**Hand-over after the visit: above-knee leg prosthesis, right side**

The customer makes orthopaedic parts and sells through a catalogue to fitting clinics. They want a complete leg, from socket to shoe, with a knee whose resistance is set by a small computer. Their users walk outdoors, take stairs and sit in cars, and fear a knee that gives way. Volume is 3,000 a year.

**Wearer and loads**
- Up to 125 kg; 1,600 N on the sole at each step.
- ISO 10328, level P6: 2,263 N on the forefoot and 2,490 N on the heel, on lines 72 and 52 mm ahead of the knee axis.
- The knee bends at least 105°. It resists bending with at least 125 N m from 20 to 60°, and 80 N m at 90°.
- With a flat or failed battery the wearer must neither fall nor be left with a locked leg.

**Size and use**
- At most 5 kg with shoe, and at most 90 mm wide at the knee, to go under trousers.
- Knee axis at most 490 mm above the sole; the clinic must be able to shorten that by 30 mm.
- 36 hours on a charge, IP22, -10 to 40 °C.
- The leg stays on without a belt, and the wearer can tighten the fit by hand as the limb shrinks during the day.

**Must fit**
- The reference limb: about 140 mm across near the groin, 250 mm long.
- The clinics' modular couplings: dome of 25 mm radius, four-sided pyramid 19 mm square at the top with 14° faces, four M8 set screws, ±6° of alignment; M36 x 1.5 socket thread; 34 mm tube.
- A right shoe, EU 43.

**Money and shop**
They aim at €2,500 for parts and assembly. They machine and assemble well, but have no carbon lay-up and no heat-treatment furnace.

# The design

**What the leg has to survive**

1. **Three load cases.** At P6 the forefoot load tries to over-straighten the knee: 2,263 N x 72 mm = 163 N m. Stairs and sitting down need 125 N m against bending. In walking, 1,600 N passes from foot to socket. The first case sizes the stop, couplings and socket tip; the second sizes the brake.

**A knee that resists but does not drive**

2. **Hydraulic damper.** A motor with one gear ratio must be built for both 125 N m and a swing of about 350°/s: 760 W, too much for a shin and its cell. A friction brake of 30 mm mean radius with two faces and a coefficient of 0.4 needs 125 / (2 x 0.4 x 0.03) = 5.2 kN of clamping force, and wears. A cylinder makes its force from the wearer's own movement, so motors need only turn valves.

3. **Crank 25 mm, bore 26 mm.** At 11.4 MPa the piston gives 531 mm² x 11.4 = 6.05 kN. The lever is 19.5 mm with the knee straight, 23.5 mm at 20 and 60°, and 15.2 mm at 90°: 118, 142 and 92 N m. It fades to 1.6 mm at 120°, where a bumper takes over. The stroke is 40 mm. A 30 mm crank would need about 48 mm, lengthening both rod and bore. A relief cartridge opens at 14 MPa, so resisting a bend puts at most about 7.4 kN on the pins.

4. **Two rotary valves.** One governs bending, the other straightening. Each is a 6 mm stainless plug in a bronze sleeve, with two opposed ports so that pressure does not push it sideways. Oil lifts its 4 mm stem with 0.35 MPa x 12.6 mm² = 4.4 N, which a PTFE washer bears. That costs about 0.001 N m; the gear motor is rated at 0.03, leaving the rest for seal drag. At 600°/s the 105° swing takes 0.18 s.

5. **Failure ends on a stop.** Past shut, the flexion plug opens a 0.4 mm hole, through which the knee yields slowly; the extension valve opens. A 0.47 F capacitor can give about 1 J for the 0.2 J this takes. The gearing keeps the setting without current.

6. **Room for oil.** The entering rod displaces 2 ml. A sprung piston in the base can sink by 9 mm, or 4.8 ml; the other 2.8 ml lets 41 ml of oil warm by about 100 K. A spring under the main piston helps straighten the knee.

**Carrying the moment inside 90 mm**

7. **Bearings in line with solid cheeks.** The 12 mm hardened shaft runs in two needle bearings, 12 x 16 x 10, in the shin frame. At relief pressure each carries about 3.7 kN from the damper. The cheeks start 22 mm from the middle, and a beam ties them together. Over the caps the knee is 77.8 mm wide.

8. **Over-extension stops on polyurethane.** The head's nose lands 21.5 mm ahead of the axis, so 163 N m gives 7.6 kN. On a 33 x 15 mm bumper that is 16 MPa over the whole face, nearer 18 because the rounded nose misses the front corners. Sunk 4 mm in a pocket, it cannot spread; there it bears about 25. A second bumper ends flexion at 120°.

9. **Cast frame, forged head.** The frame fills a box of about 73 x 92 x 287 mm, or 1.9 litres: over 5 kg of aluminium billet, most of it chips. At 3,000 a year and this price, a gravity die casting in A356 with a sand core wins. Walls are 3.5 mm with 1.5° of draft on the side outlines. The head and pyramid are a 7075 forging, finished by milling. Foundry and forge supply both heat-treated.

**Holding a plastic socket to a metal leg**

10. **Formed polypropylene, 6 mm.** Carbon is ruled out by the shop. The M36 thread cannot go in polypropylene: its flanks see an estimated 70 MPa at proof load, and the plastic yields near 25. A cast aluminium cup therefore fills the tapered tip and carries the thread. A moulded polypropylene skin is welded over it to the wall.

11. **Suction and two laced pads.** A seal-in liner and one-way valve hold the leg on. A hand reel draws two foam-backed panels inward through windows. The socket's back is flat and its end slanted, to clear the damper at full bend.

**Below the knee**

12. **Clamped tube.** The frame's slit end grips the 34 mm tube; two M5 screws pull through a stainless jaw. There are 45 mm of bare tube, so it can be cut 40 mm shorter.

13. **Bought foot and titanium receivers.** A carbon foot already rated for P6 avoids lay-up work. A moulded EPDM shell fills the shoe round its springs.

**Power and leads**

14. A 1,400 mAh cell over 36 hours allows 38.9 mA; the estimated mean is 35. The board sits in a gasketed case in the front of the shin. Three sealed connectors serve the damper and calf cover; the damper's two leads lie in loops, because it rocks 7° and swings out for service. A magnet on the shaft and a chip under the outer cap read the knee angle.

**Making it**
- Formed: outer socket in polypropylene, inner socket in LDPE.
- Cast: frame; anchor cup and clamp jaw by investment casting.
- Forged and milled: head. Milled: cylinder and rod eye, in 7075.
- Turned: pistons, gland, end cap, inserts, pins, shaft, rod, sleeves, plugs, tube. Shaft, pins and rod are ground; heat treatment goes outside.
- Moulded: panels, board case, cell cradle, covers, bumpers, shell. Case, cradle and bumpers have 1 to 3° of draft on their walls.
- Bought: foot, receivers, liner, suction valve, lace reel, bearings, seals, motors, cell, connectors.

**Putting it together**
1. Fit port plugs, valve cartridges, relief and check valves, accumulator and end cap in the cylinder; then rod and gland.
2. Fit motors. Hold the accumulator back with an M3 screw through the end cap, fill, bleed and close; remove the screw.
3. Fit bumpers, gauge, bearings, board case and cell in the frame.
4. Pin damper to head, lower both in, push in and lock the shaft. Plug the sealed connectors with the damper swung back, then fit the lower pin, caps and calf cover.
5. Seat the anchor cup in the socket, clamp the receiver in it and weld the skin over it; add inner socket, valve, liner and laced pads.
6. Clamp the tube, fit foot and socket, align, tighten eight set screws, lace the shoe.

For service, the calf cover comes off and the lower pin comes out; the damper then swings back from cell and board.

**Check against the brief**
- Bend, 105°: met, 120°.
- Resistance: met by calculation, 142 N m at 20 and 60° and more between, 92 at 90°. At the straight knee it is only 118; I accept that for the short crank.
- Width: met, 77.8 mm. Knee height: met, 439 mm. Shortening: met, 40 mm.
- Alignment: met, ±7° at both couplings.
- Mass: met on an estimate of 4.3 kg; to be weighed.
- 125 kg, 1,600 N and P6: not yet met at the knee's pyramid; the rest to be tested. The pyramid's root is estimated at 415 MPa at proof load, against a yield of 500. Fatigue is worse: 1,600 N on the same line gives 415 x 1,600 / 2,263 = 293 at each step, which with a tensile strength of about 570 equals 147 / (1 - 147 / 570) = 198 fully reversed, and 7075 endures about 160. The head needs a titanium pyramid, worked out before release. The clamp wall carries about 48 MPa of tension plus 90 of bending, against 165; at its rounded root, where stress peaks, its skin may bed in at first tightening; its life there under the ankle's moment is still to be calculated, and the 2.3 mm radius enlarged if it falls short. The frame beside the knee bores is estimated at 74 MPa at full damper force. The roughly 60 it endures over hundreds of millions of cycles is for stress that fully reverses; here the wearer's 1,600 N gives only 74 x 1.6 / 7.4 = 16 the other way. That is a swing of 45 about a mean of 29 which, with a tensile strength of about 230, equals 45 / (1 - 29 / 230) = 51 fully reversed. These three places decide the cyclic test.
- Flat or failed battery: provided for; to be tested.
- 36 hours, IP22: to be tested. A cell worn to 80% would last only 1,120 / 35 = 32 hours, so it must be larger or the mean current come down to 31 mA.
- -10 to 40 °C: the oil has room; cold damping to be tested.
- Fit to limb and shoe, no belt, hand tightening: provided for; to be tested on wearers. One socket size fits only the reference limb.
- €2,500: not costed. The cast frame, formed socket and bought foot serve it.

design.py (build123d, millimetres) builds the pieces and their assembly, and ends with product, the parts list, where each made piece names the folder of its shop programs. Its other words: bodies: what moves as one, the first standing still; joins: how the copies of a body hold; joints: a tree, each at 0 in the pose drawn; after: joints that move first; holds_by: the pair that keeps a setting, or hand, or load; lifted: off the floor for this move; stops: copies that meet at the end of a range; loops: pins that close a linkage; springs: their two ends; cables: drawn only; order: each copy with the way it comes from, and how far; show: about six seconds of the product at work; stands: false if it is held, hung or bolted down; mounted: what a wall, door or bench holds; comes_out: pulls right out; tube: a soft hose that may be pinched shut; flexes: a piece that bends as the hinge; carries: the load of its use; yearly: how many are made in a year; spec: the ratings, loads, sizes and flows of such a product; drives: what moves each axis; fills: oil, gas, sand, potting or vacuum in a vessel, not drawn. Part 1 of 4:

FILE: design.py
"""Right above-knee leg prosthesis: suction socket, hydraulic knee with two motor-set valves, tube and spring foot.

The leg is drawn about its knee axis: x to the wearer's left, y backward, z up the shin."""
import functools
import math
from bisect import bisect
from itertools import accumulate

from build123d import *


UP, DOWN = (Align.CENTER, Align.CENTER, Align.MIN), (Align.CENTER, Align.CENTER, Align.MAX)
SIDES = (1, -1)  # inner, outer
EDGE = 0.4  # lead-in on turned edges
SEAL_LEAD = 30  # degrees, of the cones that O-rings enter by
DRAFT, SHUT_DRAFT, SLIDE_DRAFT = 1, 3, 0.6  # of mouldings: on walls, where steel shuts on steel, and along a slide

# ---- Skeleton
LEAN, TOE_OUT = 20, 7
GROUND, KNEE_HEIGHT = -438, 425.7
FLEXION, ALIGNMENT, FOOT_FLEX = 120, 7, 6
CRANK_R, CRANK_Z = 25, 14.5  # rod pin; the damper's line reaches the knee axis only past full flexion
CRANK_Y = math.sqrt(CRANK_R**2 - CRANK_Z**2)
PIVOT_Y, PIVOT_Z = 8, -203  # lower damper pin
DAMPER_LENGTH = math.hypot(CRANK_Y - PIVOT_Y, CRANK_Z - PIVOT_Z)
DAMPER_TILT = math.degrees(math.atan2(CRANK_Y - PIVOT_Y, CRANK_Z - PIVOT_Z))
STROKE = DAMPER_LENGTH - math.hypot(PIVOT_Y, PIVOT_Z) + CRANK_R
DOME_Y, DOME_Z, ANKLE_Z = -5, 8, -365  # centres of the two domes

# ---- Modular pyramid and receiver, heights from the dome's centre
DOME_R, DOME_BASE, DOME_FLAT = 25, 14, 21
PYRAMID_TOP, PYRAMID_W, PYRAMID_D, PYRAMID_SLOPE = 33, 19, 23, 14  # modular prosthetic pyramid
PYRAMID_ROOT = 2.4  # radius at the foot of each face, where every step bends the pyramid
RECEIVER_D, RECEIVER_RIM, RECEIVER_TOP = 44, 17, 35
POCKET_W, POCKET_R, RECEIVER_BORE = 28, 9.5, 20
SET_SCREW_D, SET_SCREW_L, SET_SCREW_Z = 8, 14, 28
ANCHOR_THREAD, ANCHOR_PITCH = 36, 1.5  # modular socket thread M36 x 1.5

SOCKET = [  # z, x0, x1, y0, y1; above z = 180. The back is flat enough to clear the damper at full flexion and tilt
    (14, -24, 28, -31, 20), (27, -29, 35, -33.2, 21.8), (40, -34, 45, -38, 24), (52, -43.5, 57, -50, 28), (66, -53, 69.5, -61, 33), (84, -60, 80.5, -71, 41),
    (112, -63.5, 84.5, -76, 53), (145, -65, 86, -78, 60), (200, -67, 89, -81, 65), (345, -72, 96, -87, 80)]
SOCKET_END, END_Y, END_SLANT, SOCKET_WALL, GLUE_LINE = 22.5, -14, 15, 6, 0.15  # behind END_Y the end rises, to clear cheeks, crank and rod at any tilt and lean
TIP_SLOT_W, TIP_SLOT_Z = 8, 29  # opens the side screws' holes into the slanted end
LIMB = [(z, x0 + SOCKET_WALL, x1 - SOCKET_WALL, y0 + SOCKET_WALL, y1 - SOCKET_WALL) for z, x0, x1, y0, y1 in SOCKET[-4:]]
LIMB_END, LIMB_TAPER = 62, 1.3  # its back runs out sooner than its sides
BRIM = [(-110, 323, 12), (-40, 323, 90), (45, 285, 90), (130, 285, 12), (130, 410, 12), (-110, 410, 12)]  # x, z, radius of what is trimmed off: high outside, low in the groin
NEST, INNER_WALL, LINER_WALL, INNER_RISE, LINER_RISE = 0.4, 2.5, 3, 10, 18  # inner socket and liner follow the brim so far above it
BINDINGS, BINDING_Z, BINDING_HOLE = (-90, 0, 180), 272, 6.2  # hold the inner socket in the outer, above the liner's seal
FLOOR_Z, FLOOR_T = DOME_Z + RECEIVER_TOP, 13  # the anchor's floor is faced, threaded for the receiver and slit on its inner side
ANCHOR_TOP, ANCHOR_WALL, TIP_BORE = 72, 3.5, RECEIVER_D + 4  # a metal cup spreads the knee's moment over the socket's tip
FILLER_T, FILLER_TOP, FILLER_PLAY = 2.5, 85, 0.25  # an inner skin, welded all round to the wall above the anchor, shuts the cup in as a laminate's plies do
FILLER_RINGS, FILLER_RIB_T, FILLER_NOTCH = (10, 22), 1.8, (75.5, 24, 20)  # ribs that bed the inner socket; floor, width and splay of the notch for the valve
PINCH_X, PINCH_SEAT, PINCH_NOTCH, PINCH_HOLE_L, PINCH_TAPPED = 23.5, 10, 10, 30, 27  # a screw across the slit draws the anchor onto the receiver's thread
PANELS = [(38, 184), (-62, 154)]  # degrees from the front toward the inner side, height of the middle
PAD_W, PAD_L, PAD_T, PAD_R = 54, 74, 12, 72  # a band of 60 mm closes the socket above the windows
PANEL_T, PANEL_INSET, WINDOW_W, WINDOW_L = 2.5, 5, PAD_W - 1, PAD_L + 1
LACE_D, LACE_RUNS, LACE_GROOVE = 1, (14, -6), (2, 0.7)  # two grooves across each panel: width of their round, depth
BRIDGE_SWING, BRIDGE_SIZE, BRIDGE_WINDOW = 10, (3, 5.4, 2.7), (5.5, 2.4, 1.3)  # two bridges keep the lace in each groove, each over a window: length, width, height over the panel
GUIDE_REACH, LACE_GUIDE_D, LACE_GUIDE_H, GUIDE_BED, LACE_HEIGHT = 44, 11, 4.5, 0.18, 2  # a guide is welded to the socket at each end of a groove
GUIDE_RISE, GUIDE_SLANT, GUIDE_EYE, GUIDE_FLARE = 17, 35, 1.5, 12  # the lace climbs from the outer panel to the inner
REEL_Z, REEL_TURN, REEL_TILT, REEL_D = 158, -140, -1.2, 30  # the tilt lays both ears on the wall
REEL_PITCH, REEL_EAR_D, REEL_EAR_T, REEL_HOLE, REEL_PILOT = 38, 9, 3, 3.2, 2.3  # two tapping screws hold it by its ears
SPOOL_D, SPOOL_ROOM, SPOOL_H, SPOOL_WRAP = 12, 24, 2.8, 270  # both ends of the lace are wound on its spool, so many degrees
VALVE_AT, VALVE_TURN, VALVE_DIP = (80, 1, 87), 105, 21  # middle of the boss's face
VALVE_RIM_D, VALVE_RIM_T, VALVE_NECK_D, VALVE_THREAD, AIR_D = 38, 5, 24, 18, 5
VALVE_HOLE, VALVE_LAND = VALVE_NECK_D + 0.5, 17  # a flat in the inner socket, so far under the boss's face
FLANGE_D, FLANGE_T, FLANGE_THREAD, FLANGE_L, INNER_HOLE = 25, 1.5, 12, 11, 12.2  # clamps that flat to the housing
VALVE_RING, VALVE_RING_SEAT = (15, 1.5), (18.1, 1.1)
BOSS_H, BOSS_FLARE, BOSS_T, BOSS_SKIRT = 10, 24, 1.2, 2.2  # a hollow cone under the housing's rim

SHIN = [  # z, half width, front, y of the widest line, back; angles of the crest's edge and of the side crease, crown of the facet between them
    (-270, 21, -21, 0, 21, 15, 60, 1.0), (-245, 22, -22, 1, 27, 14, 60, 0.8), (-220, 25.5, -23, 4, 37, 13, 62, 0.6),
    (-195, 29, -25, 9, 48, 11, 64, 0.4), (-170, 32, -28, 14, 59, 9, 66, 0.3), (-145, 34, -31, 15, 63, 8, 66, 0.3),
    (-115, 35.5, -36, 12, 61, 8, 64, 0.3), (-80, 36, -40, 7, 56, 9, 60, 0.4), (-45, 35.5, -41, 2, 50, 12, 56, 0.5),
    (-15, 36.5, -41, 0, 48, 18, 54, 0.8), (5, 36.5, -39.5, 0, 48, 22, 54, 0.9), (24, 34, -36, 0, 48, 22, 54, 1.0)]
SHIN_END, FRAME_WALL, COVER_WALL, SEAM = SHIN[0][0], 3.5, 2, 0.5
KNEECAP_AT, KNEECAP_SIZE = (0, -32, -24), (22, 12.5, 38)  # an ellipsoid that swells from the front
LIP_D, LIP_H = 43.6, 4  # the bead round the lower end
COVER_Y, COVER_BOTTOM, COVER_W = 40, -196, 59.6  # a narrow land on each edge, one for the gate
OPENING = [(-56, 6, 3), (-16.5, 8, 5), (-9, 17, 12), (17, 17, 17), (17, -9, 16), (3, -36, 24), (COVER_Y, -97, 40), (COVER_Y, COVER_BOTTOM, 6), (76, COVER_BOTTOM - 3, 3), (76, 32, 3), (-56, 32, 3)]  # y, z, radius
COVER_TOP = [(COVER_Y + SEAM, -109), (74, -128)]  # clears the socket at full flexion
COVER_SCREWS = [(s * x, z) for x, z in ((23.5, -148), (18, -178)) for s in SIDES]
LUG_D, LUG_L, COVER_SEAT = 9, 11, 3.5
CAST_DRAFT, CORE_D = 1.5, 29
CHEEK_X, CHEEK_TAPER, CHEEK_BLEND = 22, (-24, -72), 4  # solid cheeks lie in line with the knee bearings, and thin into the wall between these heights
PIVOT_BOSS_D, PIVOT_BOSS_X, PIVOT_FLARE = 27, 18, (0.5, 18, 9)  # each boss spreads its 3 kN into the wall: start, spread, length
LEDGE_TOP, LEDGE_BACK, LEDGE_BOTTOM = -12, -11, -38.5  # a beam from cheek to cheek, with a bumper in its top and one in its back
LEDGE = [(-50, LEDGE_TOP, 0), (LEDGE_BACK, LEDGE_TOP, 1.5), (LEDGE_BACK, LEDGE_BOTTOM, 2), (-19, LEDGE_BOTTOM, 4), (-26, -23, 7), (-50, -23, 0)]
BUMPER_W, BUMPER_L, BUMPER_R, BUMPER_H, BUMPER_DRAFT = 33, 15, 3.5, 5, 3  # polyurethane: 10 MPa at a step's 100 N m and 16 at the proof load's 163, of 25 that it bears when shut in
BUMPER_SINK, EXTENSION_LEVER, FLEXION_LEVER = 4, 21.5, 28.5  # it swells until it fills its pocket, so it can neither spread nor set further
POST_D, CASE_Y, BOARD_Z, CRADLE_Y, CRADLE_SCREWS = 8, -27, -81, -20, (-128, -140)
TUBE_D, TUBE_WALL, TUBE_TOP, TUBE_END = 34, 2.5, -228, -315  # 34 mm heavy-duty modular tube
TUBE_SEAT, CLAMP_W, CLAMP_Y, CLAMP_Z, CLAMP_PITCH, CLAMP_SEAT, CLAMP_HEAD_ROOM = 34.04, 22, 23, -250, 11, 14, 9.2
CLAMP_SCREWS = [CLAMP_Z - side * CLAMP_PITCH / 2 for side in SIDES]
JAW_H, JAW_FRONT, JAW_BACK, JAW_X, JAW_R, JAW_PLAY, LUG_STOCK = 24, 17.5, 29, 15, 4, 0.3, 1.5  # a bright jaw spreads the screws' force over the lug's inner side
JAW_ROOT = 2.3  # the jaw's flat is rounded into the neck, whose wall carries the screws' whole pull there
JAW_RIBS, JAW_RIB_W, JAW_REACH = (-7.5, 0, 7.5), 4, -7  # three ribs reach forward round the neck, in grooves that locate the jaw
JAW_BED_R, JAW_RIB_R, JAW_RIB_Y = 20.5, 25, 5  # the grooves' floor about the tube; the ribs' crest and its centre
SLIT_W, SLIT_R, SLIT_Y, SLIT_Z = 2, 25, 39, -242  # the slit ends in its saw's arc

# ---- Knee
HEAD_W, HEAD_TOP, FORK_R = 34, DOME_Z + DOME_BASE, 7.5  # between the thrust washers
BROW_R, BROW_SPLAY = 20.5, 18  # the dome overhangs the cheeks outside this radius; under it the sides are cut back for bearings and fork
NOSE_Z = LEDGE_TOP - BUMPER_SINK + BUMPER_H
BELLY_R, SPUR_L, SPUR_R = BUMPER_SINK - BUMPER_H - LEDGE_BACK, 35, 3  # the flat belly runs out into two spurs, which land on the rear bumper at full flexion
FORK_W, FORK_Y, LOCK_ANGLE, LOCK_FLAT, LOCK_FLAT_L, LOCK_L = 12.3, 12.4, 81, 5, 8, 16  # the lock screw goes down through the pyramid
SHAFT_D, SHAFT_L, SHAFT_FIT, PULLER_HOLE = 12, 60.4, 0.03, (3.3, 10, 4, 8)  # its chrome brings it to h6; M4 in the inner end draws the shaft out
SHAFT_HEAD_D, SHAFT_HEAD_T, SHAFT_SLOT = 17, 3, (1.5, 1.2)  # the head sets the shaft's depth; its slot points at the lock screw
MAGNET_D, MAGNET_T, MAGNET_SINK = 6, 2.5, 0.5  # it stands clear of the steel, which would short its field
NEEDLE_OD, NEEDLE_L, NEEDLE_D, NEEDLE_WALL, NEEDLES = 16, 10, 1.5, 0.5, 22  # HK1210, packed with grease between its sealing ring and the cap
WASHER_D, WASHER_BORE, WASHER_T, WASHER_SINK = 24, 13, 2.5, 2
KNEE_SEAL_L = 3  # sealing ring G 12 x 16 x 3
INSERT_X, INSERT_D, INSERT_SEAT, INSERT_END, CAP_D = HEAD_W / 2 - WASHER_SINK + WASHER_T + 0.1, 24, 33.5, 37.7, 26
CUP_END, CUP_PRESS, SHOULDER_D, SHOULDER_T = INSERT_X + KNEE_SEAL_L + NEEDLE_L, 0.03, 14, 0.85  # R6 seat in light alloy
CHIP_ROOM_D, ANGLE_SEAT_D, ANGLE_BOARD_T, LEAD_SLOT, CAP_T, CAP_PRESS = 20, 22, 1, 2.4, 1.2, 0.04
PRY_W, PRY_DEPTH = 5, 1.2  # a blade goes under the cap's rim here
BOND, SPOT_PLAY = 0.04, 0.25  # play of a bonded seat, and round a sunk flange
PIN_D, PIN_FIT, BUSH_OD, BUSH_L = 8, 0.02, 10, 12  # crank pin
PIVOT_D, PIVOT_BUSH_OD, PIVOT_BUSH_L, PIVOT_EYE_R, PIVOT_EYE_X = 12, 14, 10, 10, 12  # lower pin
CLIP_GROOVE_D, CLIP_GROOVE_W, CLIP_T = 7.6, 0.9, 0.8  # DIN 471
BEARER_D, BEARER_FLANGE, BEARER_SEAT, BEARER_END, PIN_SCREW_X = 18, 22, 24.5, 28, 24

# ---- Damper, heights from its lower pin
BORE, SEAL_BORE, BODY_D, BODY_BOTTOM, BODY_TOP = 26, 27, 33, 13, 153  # every port and screw hole that a ring passes lies in the wider bore
SEAL_BORE_Z = (22, 132)  # where the wider bore ends, below and above
GLAND_THREAD, GLAND_PITCH, THREAD_DEPTH, CORE_DEPTH = 30, 1, 7.5, 9
CAP_SCREW_Z, CAP_SCREW_SINK, CAP_SCREW_HOLE = 17, 0.3, (2.5, 8.5, 3, 7)  # four cross screws clock the lower eye to the valve block
BULKHEAD = (56, 62)  # between the low-pressure room and the working bore
RELIEF_THREAD, RELIEF_HEAD_D, RELIEF_HEAD_T, RELIEF_L = 8, 10, 1.5, 14
BLOCK_BOTTOM, BLOCK_TOP, DECK, SLAB_TOP = 38, 77.5, 88, 139
BLOCK_Y, DECK_Y, SLAB_Y, CORNER_R = 41, 38.5, 23, 3
COLUMN_X, RISER_Y, PLUG_Y = 9.5, 18.5, 28.5  # flexion column on the inner side, extension column on the outer
PORT_D, RETURN_Z, WINDOW_Z, TOP_PORT_Z, RISER_D, PORT_SEAT, PORT_PLUG_L = 3.8, 54, 66, 134.7, 5, 5, 5.3  # each plug is set against 2.2 mm of metal before the sleeve's bore
CHECK_THREAD, CHECK_THREAD_L, CHECK_TAPPED, CHECK_CORE_L, CHECK_SEAT_D, CHECK_LEAD = 10, 6.5, 7.5, 9, 8, 1.4
CHECK_D, CHECK_TOP, CHECK_ROOF, CHECK_BORE, CHECK_BALL = 7, 59, 73, 3.5, 5.5  # the seat's nose seals on the step at CHECK_TOP
CHECK_THROAT = 4  # into the riser; the roof round it seats the check spring
CHECK_RING, SMALL_GROOVE, CHECK_WAY = 49.8, 1.3, CHECK_THREAD + 0.4  # the way clears the round body for tap and seat
SLEEVE_D, SLEEVE_BOTTOM, SLEEVE_TOP, SLEEVE_GALLERY = 10, 58, 76.5, (8, WINDOW_Z, 4)  # the gallery feeds two opposed ports, so no side load reaches the plug
SLEEVE_FIT, SLEEVE_RING, SLEEVE_WAY = 0.02, 70.3, (10.6, 72.2)  # an O-ring above the gallery seals the working pressure from the air; it comes down a wider way
SLEEVE_SCREW_Z, SLEEVE_SCREW_L, DIMPLE = 74, 8, (3.1, 1)  # a set screw in a dimple holds the sleeve down and its ports in line
PLUG_D, STEM_D, PLUG_BOTTOM, PLUG_SHOULDER, PLUG_TOP, PLUG_BORE, PLUG_WINDOW = 6, 4, 60, 71.5, 79, 3.5, 2.5
PLUG_WASHER_T = 0.5  # the oil lifts the stem with 4.4 N at most; a PTFE washer bears that, in oil under the sleeve's step
DRAIN_Z, DRAIN_D, PLUG_RING = 69.6, 0.8, 74.5  # what leaks up the plug drains inside it, so its ring sees only the low pressure
METER_W, METER_OFFSET, METER_TURN = 0.4, 0.7, -53  # an eccentric slit trails each window: 0.3 mm2 at 50 degrees, evenly to nothing at 85
VALVE_SHUT, SAFETY_D, SAFETY_TURN = 88, 0.4, -31  # past shut, at the end stop, one small hole opens: the knee yields at 40 degrees a second under 60 N m
VALVE_SWING, STOP_D, STOP_L, STOP_R = 105, 1.5, 8, 3.1  # the hub's pin ends the swing in the motor plate's notch, and zeroes the encoder
HUB_D, HUB_H, DRIVE_SLOT, DRIVE_DEPTH, STEM_ROOM = 9, 11, 1.6, 1.8, (4.4, 2.6)  # the hub's slot turns the stem's cross pin, and passes no thrust
PLATE_T, PLATE_SCREWS, HOOD_SCREW_Z, HOOD_WALL, PROBE_Z = 1.52, (26.6, 33), 105, 1.3, 115
MOTOR_W, MOTOR_H, MOTOR_GEARS, MOTOR_CAN, MOTOR_BACK, MOTOR_SCREWS, MOTOR_SHAFT, MOTOR_FLAT = 12, 10, 9, 15, 32, 9, 3, 1  # N20 with encoder
EYE_R, EYE_W, EYE_SHANK = FORK_R, BUSH_L - 0.6, 20  # only the bush's steel ends touch the fork
ROD_D, ROD_L, ROD_THREAD, ROD_PITCH, ROD_STUD = 8, 65, 5, 0.8, 8
ROD_FIT = 0.04  # its chrome brings it to f7
PISTON_H, PISTON_POCKET_D, PISTON_POCKET, PISTON_PLAY, PISTON_PINS = 16, 21.5, 8.5, 0.1, 6.5
PISTON_TOP = DAMPER_LENGTH - EYE_SHANK - ROD_L
RING_GROOVE_D, RING_GROOVE_W, WEAR_D, WEAR_W = 22.6, 2.65, 23.5, 4
GLIDE_D, GLIDE_W = BORE - 4.9, 2.2  # groove of a PTFE piston seal, ISO 7425-1
GLAND_BOTTOM, GLAND_TOP, GUIDE_D, GUIDE_L, SEAL_OD, SEAL_GROOVE, SPANNER_R = 137.5, 155.5, 16, 8, 14, 4.5, 11.5
WIPER_L, WIPER_LIP = 3.5, 5  # wiper 8 x 14 x 3.5/5, pressed into the gland's top
ACCUMULATOR_Z, ACCUMULATOR_H, ACCUMULATOR_NOSE, ACCUMULATOR_NOSE_D = 39.5, 8, 4, 16  # on its nose it leaves the return ports open
HOLD_BACK, HOLD_BACK_WAY = (2.5, 8, 3, 6.5), 3.4  # an M3 screw through the end cap holds it at ACCUMULATOR_Z while the damper is filled; the way then vents the spring's room
WAVE_SEAT, WAVE_OD, CAP_TOP = 21, 22, 30.5  # 9 mm of travel hold 4.8 ml: 2 for the rod, and 2.8 for 41 ml of oil that warm by 100 K
SPRING_OD, SPRING_WIRE, SPRING_COILS, SPRING_FREE = 21, 1.6, 8.75, 99  # shot-peened, 1 N/mm; with the oil it pushes 44 N at the straight knee, against 30 to 35 N of drag
SPRING_L = PISTON_TOP - PISTON_H + PISTON_POCKET - BULKHEAD[1]
CHECK_SPRING_OD, CHECK_SPRING_WIRE, CHECK_SPRING_COILS, CHECK_SPRING_FREE = 5, 0.4, 8, 11.2  # opens at 0.15 bar
CHECK_BALL_Z = CHECK_TOP + math.sqrt(CHECK_BALL**2 - CHECK_BORE**2) / 2
CHECK_SPRING_Z = CHECK_BALL_Z + math.sqrt(CHECK_BALL**2 - (CHECK_SPRING_OD - 2 * CHECK_SPRING_WIRE) ** 2) / 2
POINT = 0.5 / math.tan(math.radians(59))  # length of a drill's point, in diameters
CHECK_SPRING_L = CHECK_ROOF + POINT * (CHECK_D - CHECK_SPRING_OD) - CHECK_SPRING_Z

# ---- Electronics; all of it. Places on the board and its case are across and down from the board's middle, heights from its underside
BOARD_W, BOARD_TIP_W, BOARD_WAIST, BOARD_L, BOARD_T, BOARD_R, BOARD_HOLES = 36, 22, 3, 74, 1.6, 3, (-32, 32)
ANGLE_BOARD_D, ANGLE_PADS_Y = ANGLE_SEAT_D - 0.2, -5.8
UPRIGHT_X, UPRIGHT_SOCKETS = -12.5, {"J3": (8, -13), "J4": (6, 0.3), "J2": (4, 11.1)}  # ways, middle of the body; their tails go up the lid's duct
SIDE_SOCKETS = {"BT1": (3, 9.5, -6.5, 0), "J5": (4, -10.5, -31, 180), "J6": (4, -7, 28.5, 90)}  # ways, mouth, the way that the lead leaves; 8 to 9 mm lie free before each mouth
GH_PITCH, GH_T, GH_L, GH_PLUG_T, GH_MATED = 1.25, 4.25, 4.05, 4.15, 7.3  # JST GH
PH_PITCH, PH_T, PH_L, PH_PLUG_T, PH_MATED = 2, 5.5, 7.6, 4.5, 9.6  # JST PH, surface mount
LEAD_H, BUZZER_AT, PLUG_PLAY = 4, (6, 19.5), 0.7
STORE_SIZE, STORE_Y, STORE_PLAY = (14, 21, 3.2), -12, 1  # the hold-up capacitor hangs under the board, in a sump of the case
CASE_FLOOR, CASE_WALL, CASE_PLAY, CASE_RIM, CASE_STEP, CASE_TOP, CASE_FILLET, LID_T = 2.5, 1.5, 0.5, 3.5, 2, 8, 0.7, 1.5
GASKET_W, GASKET_T, GASKET_SEAT, GROMMET_W, GROMMET_H, GROMMET_BORE = 1.8, 1.5, 1, 5, 4.5, 1.6
LID_SCREWS, LID_BOSS_D, LID_BOSS_H, LID_PILOT = [(22.6, -35), (-22.4, -36.5), (-22.6, -25.5), (22.6, 0), (16, 35), (-16, 35)], 5, 4.5, 1.85
DUCT = [(-5, 8), (-5, 9.5), (-19, 20.5), (-19.1, 27), (-28.4, 27), (-28.6, 15.6), (-21.5, 9.5), (-21.5, 8)]  # across, height: it reaches back beside the damper
DUCT_WAY = [(-9.2, 9.5), (-9.2, 11.5), (-20.2, 19.9), (-20.2, 24), (-27.3, 24), (-27.3, 16.1), (-19.6, 9.5)]  # at its lower end, which a plug shuts
DUCT_ENDS, DUCT_WALL, DUCT_END_WALL, PLUG_X, PLUG_YS, SEALED_D, SEALED_L = (-22.5, 31.5), 2.2, 4, -23.75, (-16.5, 4, 24.5), 7, 16  # finger and thumb go between the plugs
SEALED_SEAT, SEALED_TAIL, DUCT_PLUG_T = 2, 5, 2
CELL_T, CELL_W, CELL_L, CELL_AT, CELL_PLAY, CRADLE_T, CELL_CAP_T = 7, 34, 51.5, (20, 12.5, -109), 0.3, 1.5, 1.2
JACK_Z, JACK_Y, JACK_PANEL, LAMP_Z, LAMP_Y = -184, 50, 2.5, -171.5, 56
GAUGE_Y, GAUGE_Z, GAUGE_W, GAUGE_L, GAUGE_T = -18.6, -214, 9, 14, 1.2  # on a flat inside the crest, under the damper's pin, where the frame carries the ankle's whole moment

# ---- Foot, along the foot from the tube's axis and up from the ground
ADAPTER_L, ADAPTER_W, ADAPTER_BOTTOM, ADAPTER_BOLTS = 52, 43, 3, (-12, 12)
TOE_T, HEEL_T = (8, 6.5, 5, 5), (5, 5.5, 6.5)  # carbon leaves, straight by straight
TOE_START = (-26, ANKLE_Z - GROUND + ADAPTER_BOTTOM - TOE_T[0])
TOE_PATH = [(48, -28, 40), (78, 28, 68), (10, 14, 68), (25, 0, 0)]  # the underside: a straight, then a bend's angle and radius
HEEL_BOLTS = (50, 68)  # along the slope
HEEL_PATH = [(27, 16, 48), (52.5, -44, 40), (40, 0, 0)]
HEEL_W, HEEL_END = 46, 78  # its front end, along the toe spring's slope
SHELL = [  # along, outer side, inner side, sole, top, fullness above and below, height of the widest line
    (-59, -31, 31, 21.5, 112, (2.6, 8), 86), (-26, -33, 33, 21.5, 112, (2.6, 8), 86), (10, -33, 33, 21, 110, (2.6, 7), 78), (45, -37, 34, 19, 102, (2.4, 5.5), 50), (80, -42, 39, 16, 86, (2.4, 5), 32),
    (115, -46, 44, 13, 67, (2.4, 5), 30), (145, -46, 46, 13, 56, (2.6, 5), 30), (172, -42, 44, 16.5, 54, (2.8, 5), 33), (208, -36, 39, 24, 53, (2.8, 4), 38)]
SHELL_WALL, SHELL_RIM = 2.4, [(-70, 78), (-52, 86), (-22, 95), (0, 91), (25, 88), (45, 89), (62, 94), (72, 112)]  # the rim dips for the key at each set screw
SHELL_HEEL, SHOE_HEEL, TOE_END = (1.8, 4), (1.7, 1.7), (3, 3)  # how square each end is from the side, above and below: 1 is an ellipse
TOE_RIB_X, TOE_RIBS, RIB_T, HEEL_LIP_X, HEEL_LIP_T, POCKET_PLAY = 180, (-18, 18), 2.5, -36, 9, 0.3
SHOE = [(-68, -40, 41, 5, 116, (2.9, 3), 38), (-28, -41, 42, 0.5, 118, (2.9, 3.4), 34), (10, -41, 41, 0, 119, (3.1, 4.5), 29), (45, -43, 41, 0, 115, (2.7, 5.6), 25), (80, -48, 45, 0, 98, (2.4, 6), 23),
        (115, -52, 50, 1, 76, (2.4, 6), 22), (145, -52, 52, 4, 64, (2.6, 5), 24), (178, -48, 49, 10, 62, (2.8, 4), 30), (222, -41, 45, 20, 61, (2.8, 3), 37)]
TREAD = [(-80, 11), (-30, 6), (20, 5), (100, 6.5), (145, 9), (180, 14.5), (230, 27)]  # top of the gum sole
GUM_WALL = [(-80, 13, 0), (-25, 7.5, 100), (92, 9, 12), (112, 26, 30), (142, 37, 2), (146, 23, 6), (185, 27, 60), (230, 42, 0), (230, 130, 0), (-80, 130, 0)]  # it wraps up the forefoot, with a wing at the ball
FOOTBED = [(-80, 21.5), (-26, 21.5), (10, 21), (45, 18.9), (80, 15.7), (115, 12.8), (145, 12.9), (172, 16.3), (230, 28)]
WELT = [(-80, 31), (0, 29), (80, 23), (145, 24), (185, 32), (230, 46)]  # top of the midsole's wall
COLLAR = [(-80, 92, 0), (-52, 90, 14), (-29, 67, 16), (-2, 83, 60), (22, 103, 12), (45, 96, 3), (43, 110, 8), (28, 121, 0), (28, 140, 0), (-80, 140, 0)]  # x, z, radius: heel tab, dip under the ankle, eyestay, tongue
LACES, LACE_W = (44, 58, 72, 86, 100, 113), 6

# ---- Frames
WORN = Pos(0, 0, KNEE_HEIGHT) * Rot(-LEAN, 0, 0)
LEG = Location()
KNEE_DOME = Pos(0, DOME_Y, DOME_Z)
FLOOR, SOCKET_TIP = Pos(0, DOME_Y, FLOOR_Z), Pos(0, END_Y, SOCKET_END) * Rot(END_SLANT, 0, 0)
DAMPER = Pos(0, PIVOT_Y, PIVOT_Z) * Rot(-DAMPER_TILT, 0, 0)
ANKLE = Pos(0, 0, ANKLE_Z) * Rot(0, 0, -90 - TOE_OUT)
FOOT = Pos(0, 0, GROUND) * Rot(0, 0, -90 - TOE_OUT)
REAR, FRONT, FLIP = Rot(-90, 0, 0), Rot(90, 0, 0), Rot(180, 0, 0)  # z turned to point backward, forward, down
BOARD = Pos(0, CASE_Y + CASE_FLOOR, BOARD_Z) * REAR
VALVE = Pos(VALVE_AT) * Rot(0, 0, VALVE_TURN) * Rot(90 + VALVE_DIP, 0, 0)
GAUGE = Pos(0, GAUGE_Y, GAUGE_Z) * REAR
PINCH = FLOOR * Pos(PINCH_X, PINCH_SEAT, FLOOR_T / 2) * REAR
LOCK = Rot(90 - LOCK_ANGLE, 0, 0)  # z along the shaft's lock screw
BUMPERS = [Pos(0, -EXTENSION_LEVER, LEDGE_TOP - BUMPER_SINK), Pos(0, LEDGE_BACK - BUMPER_SINK, -FLEXION_LEVER) * REAR]


def across(side, x, y=0, z=0):
    """A place on a cross axis, x out from the middle on that side, with its z pointing outward."""
    return Pos(side * x, y, z) * Rot(0, side * 90, 0)


def set_screw_tips():
    """Where the four set screws bear on a pyramid, z pointing out along each screw."""
    reach = PYRAMID_W / 2 - (PYRAMID_TOP - SET_SCREW_Z) * math.tan(math.radians(PYRAMID_SLOPE))
    return [Rot(0, 0, 90 * k) * Pos(reach, 0, SET_SCREW_Z) * Rot(0, 90 + PYRAMID_SLOPE, 0) for k in range(4)]


# ======== Shapes that several pieces share

def even(rows, count):
    """Rows at even steps, on curves that pass through the given ones and never overshoot them."""
    steps = [math.hypot(b[0] - a[0], max(abs(v - u) for u, v in zip(a[1:5], b[1:5]))) for a, b in zip(rows, rows[1:])]
    rates = [[(v - u) / h for u, v in zip(a, b)] for a, b, h in zip(rows, rows[1:], steps)]
    slopes = [rates[0], *([2 * p * q / (p + q) if p * q > 0 else 0 for p, q in zip(a, b)] for a, b in zip(rates, rates[1:])), rates[-1]]
    out = []
    for i in range(count):
        s, k = i * sum(steps) / (count - 1), 0
        while k < len(steps) - 1 and s > steps[k]:
            s, k = s - steps[k], k + 1
        t, h = s / steps[k], steps[k]
        out.append([(1 + 2 * t) * (1 - t) ** 2 * a + t * (1 - t) ** 2 * h * p + t * t * (3 - 2 * t) * b + t * t * (t - 1) * h * q for a, b, p, q in zip(rows[k], rows[k + 1], slopes[k], slopes[k + 1])])
    return out


def oval(z, x0, x1, y0, y1):
    points = [((x0 + x1) / 2 + (x1 - x0) / 2 * math.sin(k * math.pi / 8), (y0 + y1) / 2 + (y1 - y0) / 2 * math.cos(k * math.pi / 8), z) for k in range(16)]
    return Wire([Edge.make_spline(points, periodic=True, parameters=list(range(17)))])


@functools.cache
def socket_body(wall=0.0):
    """The socket's outside, or with wall the model that it is drawn over."""
    fine = even(SOCKET, 300)

    def side(i, z):
        inward = [Vector(a[0] + b[0], a[i] + b[i]) / 2 + Vector(a[i] - b[i], b[0] - a[0]).normalized() * (wall if i % 2 else -wall) for a, b in zip(fine, fine[1:])]
        k = min(max(bisect([p.X for p in inward], z), 1), len(inward) - 1)
        a, b = inward[k - 1:k + 1]
        return a.Y + (b.Y - a.Y) * (z - a.X) / (b.X - a.X)
    return Solid.make_loft([oval(z, *(side(i, z) for i in range(1, 5))) for z, *_ in even(SOCKET, 36)])


@functools.cache
def limb_body(inset=0.0):
    """The wearer's limb, with a round end; inset from the room in the outer socket."""
    rows = [(z, x0 + inset, x1 - inset, y0 + inset, y1 - inset) for z, x0, x1, y0, y1 in LIMB]
    (z, x0, x1, y0, y1), end = rows[0], []
    for f in (0.08, 0.2, 0.35, 0.5, 0.62, 0.73, 0.82, 0.9, 0.95, 0.98):
        x, y, drop = (x0 + x1) / 2, (y0 + y1) / 2, math.sqrt(1 - f * f)
        end.append((z - (z - LIMB_END - inset) * drop, x + (x0 - x) * f, x + (x1 - x) * f, y + (y0 - y) * f, y + (y1 - y) * f * (1 - (LIMB_TAPER - 1) * f * drop)))
    return Solid.make_loft([oval(*row) for row in even(end + rows, 34)])


def flatted_limb(inset, depth):
    """The same with a flat for the valve, so far under its boss's face."""
    return limb_body(inset).split(Plane(VALVE).offset(-depth), Keep.BOTTOM)


def girth(rows, z, turn, out=0.0):
    """A place on a socket's wall, so many degrees from the front toward the inner side: z points out of the wall and y up it."""
    def point(z, turn):
        a, b = next((a, b) for a, b in zip(rows, rows[1:]) if b[0] >= z)
        _, x0, x1, y0, y1 = (u + (v - u) * (z - a[0]) / (b[0] - a[0]) for u, v in zip(a, b))
        return Vector((x0 + x1) / 2 + (x1 - x0) / 2 * math.sin(math.radians(turn)), (y0 + y1) / 2 - (y1 - y0) / 2 * math.cos(math.radians(turn)), z)
    sideways = point(z, turn + 1) - point(z, turn - 1)
    return Plane(point(z, turn), x_dir=sideways, z_dir=sideways.cross(point(z + 40, turn) - point(z - 40, turn))).offset(out).location


def curved_oval(inner, outer, inset):
    """Part of a cylinder's wall about the line x = 0, z = -PAD_R, cut radially to the pad's outline less inset."""
    r, run, middle = PAD_W / 2 - inset, (PAD_L - PAD_W) / 2, PAD_R + PAD_T / 2
    ends = [[(way * r * math.cos(k * math.pi / 16), way * (run + r * math.sin(k * math.pi / 16))) for k in range(17)] for way in SIDES]
    wires = []
    for far in (0.8 * (PAD_R + inner), PAD_R + outer + 1):
        a, b = ([Vector(far * math.tan(u / middle), v, far - PAD_R) for u, v in end] for end in ends)
        wires.append(Wire([Edge.make_spline(a), Edge.make_line(a[-1], b[0]), Edge.make_spline(b), Edge.make_line(b[-1], a[0])]))
    axis = Plane((0, -PAD_L, -PAD_R), x_dir=(0, 0, -1), z_dir=(0, 1, 0))
    return Solid.make_loft(wires, ruled=True) & (Solid.make_cylinder(PAD_R + outer, 2 * PAD_L, axis) - Solid.make_cylinder(PAD_R + inner, 2 * PAD_L, axis))


def shin_section(z, half, front, mid, back, crest, crease, crown, fullness):
    """Crest, two facets, and the sides running round the calf."""
    def at(angle, way=1):
        a, power = math.radians(angle), 2 / (fullness if angle < 90 else 2 + (fullness - 2) * 0.6)
        return Vector(way * half * abs(math.sin(a)) ** power, mid + ((front if angle < 90 else back) - mid) * abs(math.cos(a)) ** power, z)
    facets = [Edge.make_three_point_arc(at(crest, way), (at(crest, way) + at(crease, way)) / 2 * (1 - crown) + at((crest + crease) / 2, way) * crown, at(crease, way)) for way in SIDES]
    turns = [crease + (180 - crease) * k / 6 for k in range(6)]
    calf = Edge.make_spline([*(at(t) for t in turns), at(180), *(at(t, -1) for t in turns[::-1])], parameters=list(range(13)))
    return Wire([Edge.make_three_point_arc(at(crest, -1), at(0), at(crest)), facets[0], calf, facets[1]])


@functools.cache
def shin_body(wall=0.0):
    rows = [(z, half - wall, front + wall, mid, back - wall * 1.1, *facets, 2 + 0.5 * min((half - 21) / 11, 1)) for z, half, front, mid, back, *facets in SHIN]
    return Solid.make_loft([shin_section(*row) for row in even(rows, 24)])


def foot_section(x, y0, y1, z0, z1, above, below, mid):
    y, half, edges = (y0 + y1) / 2, (y1 - y0) / 2, []
    for high, power in ((z1 - mid, above), (z0 - mid, below)):
        turns = [k * math.pi / 200 for k in range(201)]
        fine = [Vector(x, y + half * math.copysign(abs(math.cos(t)) ** (2 / power), math.cos(t)), mid + high * round(math.sin(t), 9) ** (2 / power)) for t in turns]
        run = [0, *accumulate((b - a).length for a, b in zip(fine, fine[1:]))]
        spots = [(bisect(run, s := run[-1] * k / 12) - 1, s) for k in range(1, 12)]
        points = [fine[0], *(fine[i] + (fine[i + 1] - fine[i]) * ((s - run[i]) / (run[i + 1] - run[i])) for i, s in spots), fine[-1]]
        edges.append(Edge.make_spline(points, [Vector(0, 0, way * high).normalized() * (run[-1] / 12) for way in SIDES], parameters=list(range(13)), scale=False))
    return Wire(edges)


def foot_body(rows, heel, wall=0.0):
    """A foot or shoe through its rows, rounded off at heel and toe; with wall, the room inside."""
    rows = [(x, y0 + wall, y1 - wall, z0 + wall, z1 - wall, *fullness, mid) for x, y0, y1, z0, z1, fullness, mid in rows]
    for way, squareness in zip(SIDES, (heel, TOE_END)):
        (tip, after, *rest), end = rows[::way], []
        depth = 0.92 * abs(after[0] - tip[0]) - wall
        for f in (0.12, 0.2, 0.3, 0.4, 0.5, 0.6, 0.7, 0.8, 0.87, 0.93, 0.97, 0.99, 1):
            into, (tall, deep) = depth * (1 - math.sqrt(1 - f * f)), (1 - (1 - f) ** power * 1.05 for power in squareness)
            _, y0, y1, z0, z1, above, below, mid = (a + (b - a) * (wall + into) / abs(after[0] - tip[0]) for a, b in zip(tip, after))
            y = (y0 + y1) / 2
            end.append((tip[0] + way * (wall + into), y + (y0 - y) * f, y + (y1 - y) * f, mid + (z0 - mid) * deep, mid + (z1 - mid) * tall, above, below, mid))
        rows = [*end, after, *rest][::way]
    return Solid.make_loft([foot_section(*row) for row in even(rows, 32)])


def over(line, reach=120):
    """All that lies above a curve through points (x, z)."""
    (x0, z0), (x1, z1) = line[0], line[-1]
    top = max(z for _, z in line) + reach
    with BuildPart(mode=Mode.PRIVATE) as room:
        with BuildSketch(Plane.XZ):
            with BuildLine():
                Spline(*line)
                Polyline((x1, z1), (x1, top), (x0, top), (x0, z0))
            make_face()
        extrude(amount=reach, both=True)
    return room.part


def rounded_outline(corners):
    """A polygon through (u, v, radius)."""
    with BuildSketch(mode=Mode.PRIVATE) as outline:
        Polygon(*[corner[:2] for corner in corners], align=None)
        for u, v, radius in corners:
            if radius:
                fillet(outline.vertices().sort_by_distance((u, v, 0))[0], radius)
    return outline.sketch


def drafted(outline, reach):
    """A side outline (y, z) drawn out both ways from the casting's parting, with draft."""
    face = Plane.YZ * outline.face()
    return Solid.extrude_taper(face, (reach, 0, 0), CAST_DRAFT).fuse(Solid.extrude_taper(face, (reach, 0, 0), CAST_DRAFT).mirror(Plane.YZ))


def peg(d, length, draft=DRAFT):
    """A boss or core pin that narrows along z; with negative draft it widens."""
    return Solid.make_cone(d / 2, d / 2 - length * math.tan(math.radians(draft)), length)


def steps(start, *lengths, bore=False, edge=EDGE):
    """A turned outline (r, z) from z = start through (diameter, z at its end), with its outside corners chamfered."""
    points, way = [], -1 if bore else 1
    for k, (d, end) in enumerate(lengths):
        r, begin = d / 2, lengths[k - 1][1] if k else start
        low = min(edge, way * (d - lengths[k - 1][0]) / 2) if k else edge
        high = min(edge, way * (d - lengths[k + 1][0]) / 2) if k + 1 < len(lengths) else edge
        points += [(r - way * low, begin), (r, begin + low)] if low > 0 else [(r, begin)]
        points += [(r, end - high), (r - way * high, end)] if high > 0 else [(r, end)]
    return [p for k, p in enumerate(points) if not k or math.dist(p, points[k - 1]) > 1e-6]


def cone(d, wider):
    """Length of an O-ring's lead-in from a wider bore down to d."""
    return (wider - d) / 2 / math.tan(math.radians(SEAL_LEAD))


def half_section(outside, inside=()):
    """The face that is revolved about z: between a rising outside outline and a rising bore, or the axis."""
    inside = list(inside) or [(0, outside[0][1]), (0, outside[-1][1])]
    return Plane.XZ * Face(Wire.make_polygon([*outside, *inside[::-1]]))


def groove(d, z, width, outer):
    """Cuts a groove from the outer diameter down to d, centred on z."""
    revolve(Plane.XZ * Face(Wire.make_polygon([(d / 2, z - width / 2), (outer / 2 + 1, z - width / 2), (outer / 2 + 1, z + width / 2), (d / 2, z + width / 2)])), Axis.Z, mode=Mode.SUBTRACT)


def drilled(place, d, depth, thread=0, tapped=0, lead=0.0):
    """Cuts a drilled hole into -z of place, with the drill's point; a thread is drawn at its major diameter."""
    mouth = [(thread / 2, lead), (thread / 2, -tapped), (d / 2, -tapped)] if thread else [(d / 2, lead)]
    section = Plane.XZ * Face(Wire.make_polygon([(0, lead), *mouth, (d / 2, -depth), (0, -depth - POINT * d)]))
    add(Solid.revolve(section, 360, Axis.Z).moved(place), mode=Mode.SUBTRACT)


def countersunk(place, d, head, depth):
    section = Plane.XZ * Face(Wire.make_polygon([(0, 0), (head / 2, 0), (d / 2, (d - head) / 2), (d / 2, -depth), (0, -depth)]))
    add(Solid.revolve(section, 360, Axis.Z).moved(place), mode=Mode.SUBTRACT)


def pyramid():
    """Dome and pyramid about the dome's centre."""
    with BuildPart(mode=Mode.PRIVATE) as post:
        with BuildSketch(Plane.XY.offset(PYRAMID_TOP)):
            Rectangle(PYRAMID_W, PYRAMID_W)
        extrude(amount=DOME_FLAT - PYRAMID_TOP, taper=PYRAMID_SLOPE)
        with Locations((0, 0, DOME_BASE)):
            Cylinder(DOME_R, DOME_FLAT - DOME_BASE, align=UP)
        fillet(post.edges().filter_by(GeomType.LINE).filter_by(Plane.XY).group_by(Axis.Z)[0], PYRAMID_ROOT)
        Cylinder(PYRAMID_D / 2, PYRAMID_TOP, align=UP, mode=Mode.INTERSECT)
        add(Solid.make_sphere(DOME_R, angle1=math.degrees(math.asin(DOME_BASE / DOME_R)), angle2=math.degrees(math.asin(DOME_FLAT / DOME_R))))
    return post.part


def receiver_cup():
    """Cuts the cup, the pocket for the pyramid and the four set screw holes."""
    Sphere(DOME_R, mode=Mode.SUBTRACT)
    with BuildSketch(mode=Mode.PRIVATE) as pocket:
        RectangleRounded(POCKET_W, POCKET_W, POCKET_R)
    extrude(pocket.sketch, amount=RECEIVER_TOP, mode=Mode.SUBTRACT)
    for tip in set_screw_tips():
        add(Solid.make_cylinder(SET_SCREW_D / 2, RECEIVER_D / 2).moved(tip), mode=Mode.SUBTRACT)


# ======== Socket

def panel_places():
    return [girth(LIMB, z, turn, -NEST) for turn, z in PANELS]


@functools.cache
def on_socket(z, turn):
    """A place on the socket's outside, z pointing square out of it."""
    rough = girth(SOCKET, z, turn)
    skin = socket_body().faces().sort_by(SortBy.AREA)[-1]
    point = skin.closest_points(rough.position)[0]
    out, sideways = skin.normal_at(point), Plane(rough).x_dir
    return Plane(point, x_dir=sideways - out * sideways.dot(out), z_dir=out).location


def bindings():
    return [on_socket(BINDING_Z, turn) for turn in BINDINGS]


def brim(rise=0):
    return Plane.XZ * Pos(0, rise) * rounded_outline(BRIM)


REEL = girth(SOCKET, REEL_Z, REEL_TURN, 0.1) * Rot(REEL_TILT, 0, 0)

REEL_SCREWS = [Pos(0, side * REEL_PITCH / 2, REEL_EAR_T) for side in SIDES]
NOTCH_D, BINDING_GRIP = SET_SCREW_D + 2.5, SOCKET_WALL + NEST + INNER_WALL


def make_outer_socket():
    with BuildPart() as socket:
        add(socket_body())
        for end in (Plane.XY.offset(SOCKET_END), Plane(SOCKET_TIP)):
            split(bisect_by=end, keep=Keep.TOP)
        add(socket_body(SOCKET_WALL), mode=Mode.SUBTRACT)
        extrude(brim(), amount=100, both=True, mode=Mode.SUBTRACT)
        with BuildSketch(*panel_places()):
            SlotOverall(WINDOW_L, WINDOW_W, rotation=90)
        extrude(amount=PAD_T, both=True, mode=Mode.SUBTRACT)
        with Locations(VALVE):
            Cylinder(VALVE_HOLE / 2, 20, align=DOWN, mode=Mode.SUBTRACT)
        with Locations(*[KNEE_DOME * tip for tip in set_screw_tips()]):
            Cylinder(NOTCH_D / 2, 40, align=UP, mode=Mode.SUBTRACT)
        with Locations((0, DOME_Y, TIP_SLOT_Z)):
            Box(2 * TIP_BORE, TIP_SLOT_W, TIP_SLOT_Z, align=DOWN, mode=Mode.SUBTRACT)
        with Locations(FLOOR):
            Cylinder(TIP_BORE / 2, FLOOR_Z, align=DOWN, mode=Mode.SUBTRACT)
        with Locations(PINCH):  # the anchor's clamp screw is tightened from outside
            Cylinder(CLAMP_HEAD_ROOM / 2, 40, align=UP, mode=Mode.SUBTRACT)
        with Locations(*bindings()):
            Cylinder(BINDING_HOLE / 2, 4 * SOCKET_WALL, mode=Mode.SUBTRACT)
        with Locations(*[REEL * place for place in REEL_SCREWS]):
            Cylinder(REEL_PILOT / 2, 2 * SOCKET_WALL, align=DOWN, mode=Mode.SUBTRACT)
    return socket.part


def socket_slice(wall, bottom, top):
    return socket_body(wall) & Solid.make_box(300, 300, top - bottom, Plane((-150, -150, bottom)))


ANCHOR_OUTSIDE = SOCKET_WALL + GLUE_LINE
ANCHOR_INSIDE, ANCHOR_FLOOR = ANCHOR_OUTSIDE + ANCHOR_WALL, FLOOR_Z + FLOOR_T


def anchor_room():
    return socket_slice(ANCHOR_INSIDE, ANCHOR_FLOOR, ANCHOR_TOP + 1)


def anchor_casting():
    with BuildPart(mode=Mode.PRIVATE) as casting:
        add(socket_slice(ANCHOR_OUTSIDE, FLOOR_Z, ANCHOR_TOP))
        add(anchor_room(), mode=Mode.SUBTRACT)
    return casting.part


def pinch_notch():
    """The flat under the clamp screw's head, open to the anchor's underside."""
    with BuildSketch(mode=Mode.PRIVATE) as notch:
        SlotCenterPoint((0, FLOOR_T / 2), (0, 0), PINCH_NOTCH)
    return notch.sketch


def make_anchor():
    with BuildPart() as anchor:
        add(anchor_casting())
        with Locations(FLOOR):
            Cylinder(ANCHOR_THREAD / 2, FLOOR_T, align=UP, mode=Mode.SUBTRACT)
            Box(100, SLIT_W, ANCHOR_TOP, align=(Align.MIN, Align.CENTER, Align.MIN), mode=Mode.SUBTRACT)
        extrude(PINCH * pinch_notch(), amount=40, mode=Mode.SUBTRACT)
        with Locations(PINCH):
            Cylinder(2.75, PINCH_SEAT, align=DOWN, mode=Mode.SUBTRACT)
        drilled(PINCH, 4.2, PINCH_HOLE_L, 5, PINCH_TAPPED)
    return anchor.part


FILLER_AT = (sum(LIMB[0][1:3]) / 2, sum(LIMB[0][3:5]) / 2)  # under the limb's end


def filler_outside():
    """It lines the anchor, steps out over its rim, and laps the socket's wall."""
    return socket_slice(ANCHOR_INSIDE + FILLER_PLAY, ANCHOR_FLOOR, ANCHOR_TOP + 1) + socket_slice(ANCHOR_OUTSIDE, ANCHOR_TOP, FILLER_TOP)


def filler_room():
    (floor, width, splay), rise = FILLER_NOTCH, ANCHOR_TOP - ANCHOR_FLOOR
    with BuildPart(mode=Mode.PRIVATE) as ribs:
        with Locations((*FILLER_AT, ANCHOR_FLOOR)):
            for r in FILLER_RINGS[::-1]:
                add(peg(2 * r + FILLER_RIB_T, rise))
                add(peg(2 * r - FILLER_RIB_T, rise, -DRAFT), mode=Mode.SUBTRACT)
        add(limb_body(), mode=Mode.SUBTRACT)
    with BuildPart(mode=Mode.PRIVATE) as room:
        add(socket_slice(ANCHOR_INSIDE + FILLER_PLAY + FILLER_T, ANCHOR_FLOOR + FILLER_T, ANCHOR_TOP + FILLER_T + 1))
        add(socket_slice(ANCHOR_OUTSIDE + FILLER_T, ANCHOR_TOP + FILLER_T, FILLER_TOP + 1))
        add(ribs.part, mode=Mode.SUBTRACT)
        x, y, _ = (VALVE * Pos(0, 0, -2 * SOCKET_WALL)).position
        with BuildSketch(Pos(x, y, floor) * Rot(0, 0, VALVE_TURN)):
            Rectangle(width, width)
        extrude(amount=FILLER_TOP + 1 - floor, taper=-splay)
    return room.part


def make_filler():
    """Shuts the anchor in, and beds the inner socket's end."""
    with BuildPart() as filler:
        add(filler_outside())
        add(filler_room(), mode=Mode.SUBTRACT)
    return filler.part


def boss_cone(top=0.0, skirt=0.0):
    return peg(VALVE_RIM_D + 1 - 2 * skirt + 2 * top * math.tan(math.radians(BOSS_FLARE)), BOSS_H, -BOSS_FLARE).moved(Pos(0, 0, -top) * FLIP)


def boss_room():
    """The socket's wall, and the hollow that the boss leaves over it."""
    with BuildPart(mode=Mode.PRIVATE) as room:
        add(boss_cone(BOSS_T, BOSS_SKIRT))
        Cylinder(VALVE_HOLE / 2, BOSS_H, align=DOWN)
        add(socket_body().moved(Pos(0, 0, GLUE_LINE) * VALVE.inverse()))
    return room.part


def make_valve_boss():
    with BuildPart() as boss:
        add(boss_cone())
        add(boss_room(), mode=Mode.SUBTRACT)
    return boss.part


def make_inner_socket():
    with BuildPart() as socket:
        add(flatted_limb(NEST, VALVE_LAND))
        add(flatted_limb(NEST + INNER_WALL, VALVE_LAND + INNER_WALL), mode=Mode.SUBTRACT)
        extrude(brim(INNER_RISE), amount=100, both=True, mode=Mode.SUBTRACT)  # the edge is then flamed round
        with Locations(VALVE):
            Cylinder(INNER_HOLE / 2, 2 * VALVE_LAND, align=DOWN, mode=Mode.SUBTRACT)
        with Locations(*bindings()):
            Cylinder(BINDING_HOLE / 2, 2 * BINDING_GRIP, align=DOWN, mode=Mode.SUBTRACT)
    return socket.part


def make_liner():
    flange = VALVE_LAND + INNER_WALL + FLANGE_T
    with BuildPart() as liner:
        add(flatted_limb(NEST + INNER_WALL + BOND, flange))
        add(flatted_limb(NEST + INNER_WALL + LINER_WALL, flange + LINER_WALL), mode=Mode.SUBTRACT)
        extrude(brim(LINER_RISE), amount=100, both=True, mode=Mode.SUBTRACT)
    return liner.part


def make_pad():
    with BuildPart() as pad:
        add(curved_oval(0, PAD_T, 0))
    return pad.part


PANEL_R = PAD_R + PAD_T + PANEL_T


def panel_grooves():
    d, depth = LACE_GROOVE
    return [Solid.make_torus(PANEL_R + d / 2 - depth, d / 2).moved(Pos(0, y, -PAD_R) * FRONT) for y in LACE_RUNS]


def bridge_blocks(length, width, height, sink):
    x, z = PANEL_R * math.sin(math.radians(BRIDGE_SWING)), PANEL_R * math.cos(math.radians(BRIDGE_SWING)) - PAD_R
    with BuildPart(mode=Mode.PRIVATE) as blocks:
        with BuildSketch(Plane.XY.offset(z + height)):
            with Locations(*[(side * x, y) for side in SIDES for y in LACE_RUNS]):
                Rectangle(length, width)
        extrude(amount=-height - sink, taper=-SHUT_DRAFT)
    return blocks.part


def make_panel():
    with BuildPart() as panel:
        add(curved_oval(PAD_T, PAD_T + PANEL_T, PANEL_INSET))
        add(panel_grooves(), mode=Mode.SUBTRACT)
        add(bridge_blocks(*BRIDGE_SIZE, PANEL_T / 2))
        add(bridge_blocks(*BRIDGE_WINDOW, 2 * PANEL_T), mode=Mode.SUBTRACT)
    return panel.part


def lace_guides():
    """By run, then from the reel onward: a guide before and after the outer panel, and the inner."""
    reach, ((inner, high), (outer, low)) = math.degrees(GUIDE_REACH / PAD_R), PANELS
    spots = [(outer - reach, low, 0), (outer + reach, low + GUIDE_RISE, GUIDE_SLANT), (inner - reach, high, 0), (inner + reach, high, 0)]
    return [[on_socket(z + y, turn) * Pos(0, 0, GUIDE_BED) * Rot(0, 0, slant) for turn, z, slant in spots] for y in LACE_RUNS]


def guide_bore(side):
    """Half of the guide's eye, flared so that the lace can leave at a slant."""
    return peg(GUIDE_EYE, LACE_GUIDE_D / 2, -GUIDE_FLARE).moved(across(side, 0, 0, LACE_HEIGHT + 0.2))


def make_lace_guide():
    with BuildPart() as guide:
        Cone(LACE_GUIDE_D / 2, LACE_GUIDE_D / 2 - 2.5, LACE_GUIDE_H, align=UP)
        add([guide_bore(side) for side in SIDES], mode=Mode.SUBTRACT)
    return guide.part


def make_lace():
    """From the reel through the upper grooves, round, and back through the lower ones into the reel."""
    def through(place, *xs):
        return [(place * Pos(x, 0, LACE_HEIGHT)).position for x in xs]

    runs = []
    for y, side, guides in zip(LACE_RUNS, SIDES, lace_guides()):
        run = [(REEL * Rot(0, 0, 60 + turn) * Pos((SPOOL_D + LACE_D) / 2 + BOND, 0, LACE_HEIGHT + 0.6 * side * LACE_D)).position for turn in range(SPOOL_WRAP, -1, -30)]
        run += [(REEL * Pos(x, y / 5, LACE_HEIGHT)).position for x in (11, 14, 18)]
        for place, before, after in zip(panel_places()[::-1], guides[::2], guides[1::2]):
            tunnel = [(place * Pos(0, y, -PAD_R) * Rot(0, swing, 0) * Pos(0, 0, PANEL_R)).position for swing in range(-18, 19, 6)]
            run += [*through(before, -4, 0, 4), *tunnel, *through(after, -4, 0, 4)]
        runs.append(run)
    turn, z = PANELS[0]
    bight = [on_socket(z + 0.7 * y, turn + math.degrees(GUIDE_REACH / PAD_R) + 11) * Pos(0, 0, LACE_HEIGHT) for y in LACE_RUNS]
    route = Edge.make_spline([*runs[0], *(place.position for place in bight), *runs[1][::-1]])
    with BuildPart() as lace:
        with BuildSketch(Plane(route @ 0, z_dir=route % 0)):
            Circle(LACE_D / 2)
        sweep(path=Wire([route.trim(k / 32, (k + 1) / 32) for k in range(32)]))
    return lace.part


def make_reel_base():
    with BuildPart() as base:
        revolve(half_section(steps(-4, (REEL_D, 5), (8, 8))), Axis.Z)
        with BuildSketch(Plane.XY.offset(REEL_EAR_T)):
            SlotCenterToCenter(REEL_PITCH, REEL_EAR_D, rotation=90)
        extrude(amount=-REEL_EAR_T - 4)
        with Locations(*REEL_SCREWS):
            Cylinder(REEL_HOLE / 2, SOCKET_WALL, align=DOWN, mode=Mode.SUBTRACT)
        add(socket_body().moved(Pos(0, 0, GLUE_LINE) * REEL.inverse()), mode=Mode.SUBTRACT)
        with Locations(*[across(1, 0, y / 5, LACE_HEIGHT) for y in LACE_RUNS]):  # both ends of the lace go in to the spool
            Cylinder(LACE_D, REEL_D, align=UP, mode=Mode.SUBTRACT)
        groove(SPOOL_D, LACE_HEIGHT, SPOOL_H, SPOOL_ROOM - 2)
    return base.part


def make_reel_knob():
    with BuildPart() as knob:
        revolve(half_section(steps(5, (REEL_D - 2, 12), edge=1.5), [(4.05, 5), (4.05, 8), (0, 8), (0, 12)]), Axis.Z)
        with PolarLocations(REEL_D / 2 + 0.5, 12):
            Cylinder(2.5, 12, align=UP, mode=Mode.SUBTRACT)
    return knob.part


VALVE_FLOOR, VALVE_SEAT = -5, VALVE_RIM_T - 2
VALVE_HOUSING = steps(-VALVE_LAND, (VALVE_NECK_D, 0), (VALVE_RIM_D, VALVE_RIM_T))
VALVE_HOUSING_BORE = steps(-VALVE_LAND, (VALVE_RING_SEAT[0], VALVE_RING_SEAT[1] - VALVE_LAND), (FLANGE_THREAD, VALVE_FLOOR), (VALVE_THREAD - 1, VALVE_FLOOR + 2), (VALVE_THREAD, VALVE_SEAT),
                           (VALVE_NECK_D + 3, VALVE_RIM_T), bore=True, edge=0)
FLANGE_Z = -VALVE_LAND - INNER_WALL
VALVE_FLANGE, VALVE_FLANGE_BORE = steps(-FLANGE_T, (FLANGE_D, 0), (FLANGE_THREAD, FLANGE_L), edge=0.5), [(AIR_D / 2, -FLANGE_T), (AIR_D / 2, FLANGE_L)]


def make_valve_housing():
    with BuildPart() as housing:
        revolve(half_section(VALVE_HOUSING, VALVE_HOUSING_BORE), Axis.Z)
    return housing.part


def make_valve_flange():
    """A hollow screw from inside; its air way takes the key."""
    with BuildPart() as flange:
        revolve(half_section(VALVE_FLANGE, VALVE_FLANGE_BORE), Axis.Z)
        with BuildSketch(Plane.XY.offset(-FLANGE_T)):
            RegularPolygon(AIR_D / 2, 6, major_radius=False)
        extrude(amount=FLANGE_T + FLANGE_L, mode=Mode.SUBTRACT)
    return flange.part


def make_valve_body():
    with BuildPart() as body:
        revolve(half_section(steps(-5, (VALVE_THREAD, 0), (VALVE_NECK_D + 2, 4)), [(2, -5), (2, -3), (7, -3), (7, 4)]), Axis.Z)
    return body.part


def make_valve_button():
    with BuildPart() as button:
        revolve(half_section(steps(-6, (6, -5), (3, -1), (13.8, 4.5))), Axis.Z)
    return button.part


RECEIVER_END = RECEIVER_TOP + FLOOR_T - 0.5
SOCKET_RECEIVER = steps(RECEIVER_RIM, (RECEIVER_D, RECEIVER_TOP), (ANCHOR_THREAD, RECEIVER_END), edge=1.5)


def make_socket_receiver():
    with BuildPart() as receiver:
        revolve(half_section(SOCKET_RECEIVER), Axis.Z)
        Cylinder(RECEIVER_BORE / 2, RECEIVER_END, align=UP, mode=Mode.SUBTRACT)
        receiver_cup()
    return receiver.part


# ======== Knee

def head_outline(front):
    """The head seen from the side, from y = front: nose, belly, spur and the crank's fork."""
    belly, pin = Vector(-1, 0).rotate(Axis.Z, FLEXION), Vector(CRANK_Y, CRANK_Z)
    chin, crown = ((BELLY_R - NOSE_Z * belly.Y) / belly.X, NOSE_Z), (CRANK_Y, CRANK_Z + FORK_R)
    spur = Vector(SPUR_R - BELLY_R, -SPUR_L).rotate(Axis.Z, FLEXION)
    back = (spur - pin).normalized().rotate(Axis.Z, math.degrees(math.acos((FORK_R - SPUR_R) / (spur - pin).length)))
    with BuildSketch(mode=Mode.PRIVATE) as outline:
        with BuildLine():
            Polyline((front, HEAD_TOP), (front, NOSE_Z), chin, spur + belly * SPUR_R)
            RadiusArc(spur + belly * SPUR_R, spur + back * SPUR_R, -SPUR_R)
            Line(spur + back * SPUR_R, pin + back * FORK_R)
            RadiusArc(pin + back * FORK_R, crown, -FORK_R)
            Line(crown, (front, HEAD_TOP))
        make_face()
    return outline.sketch
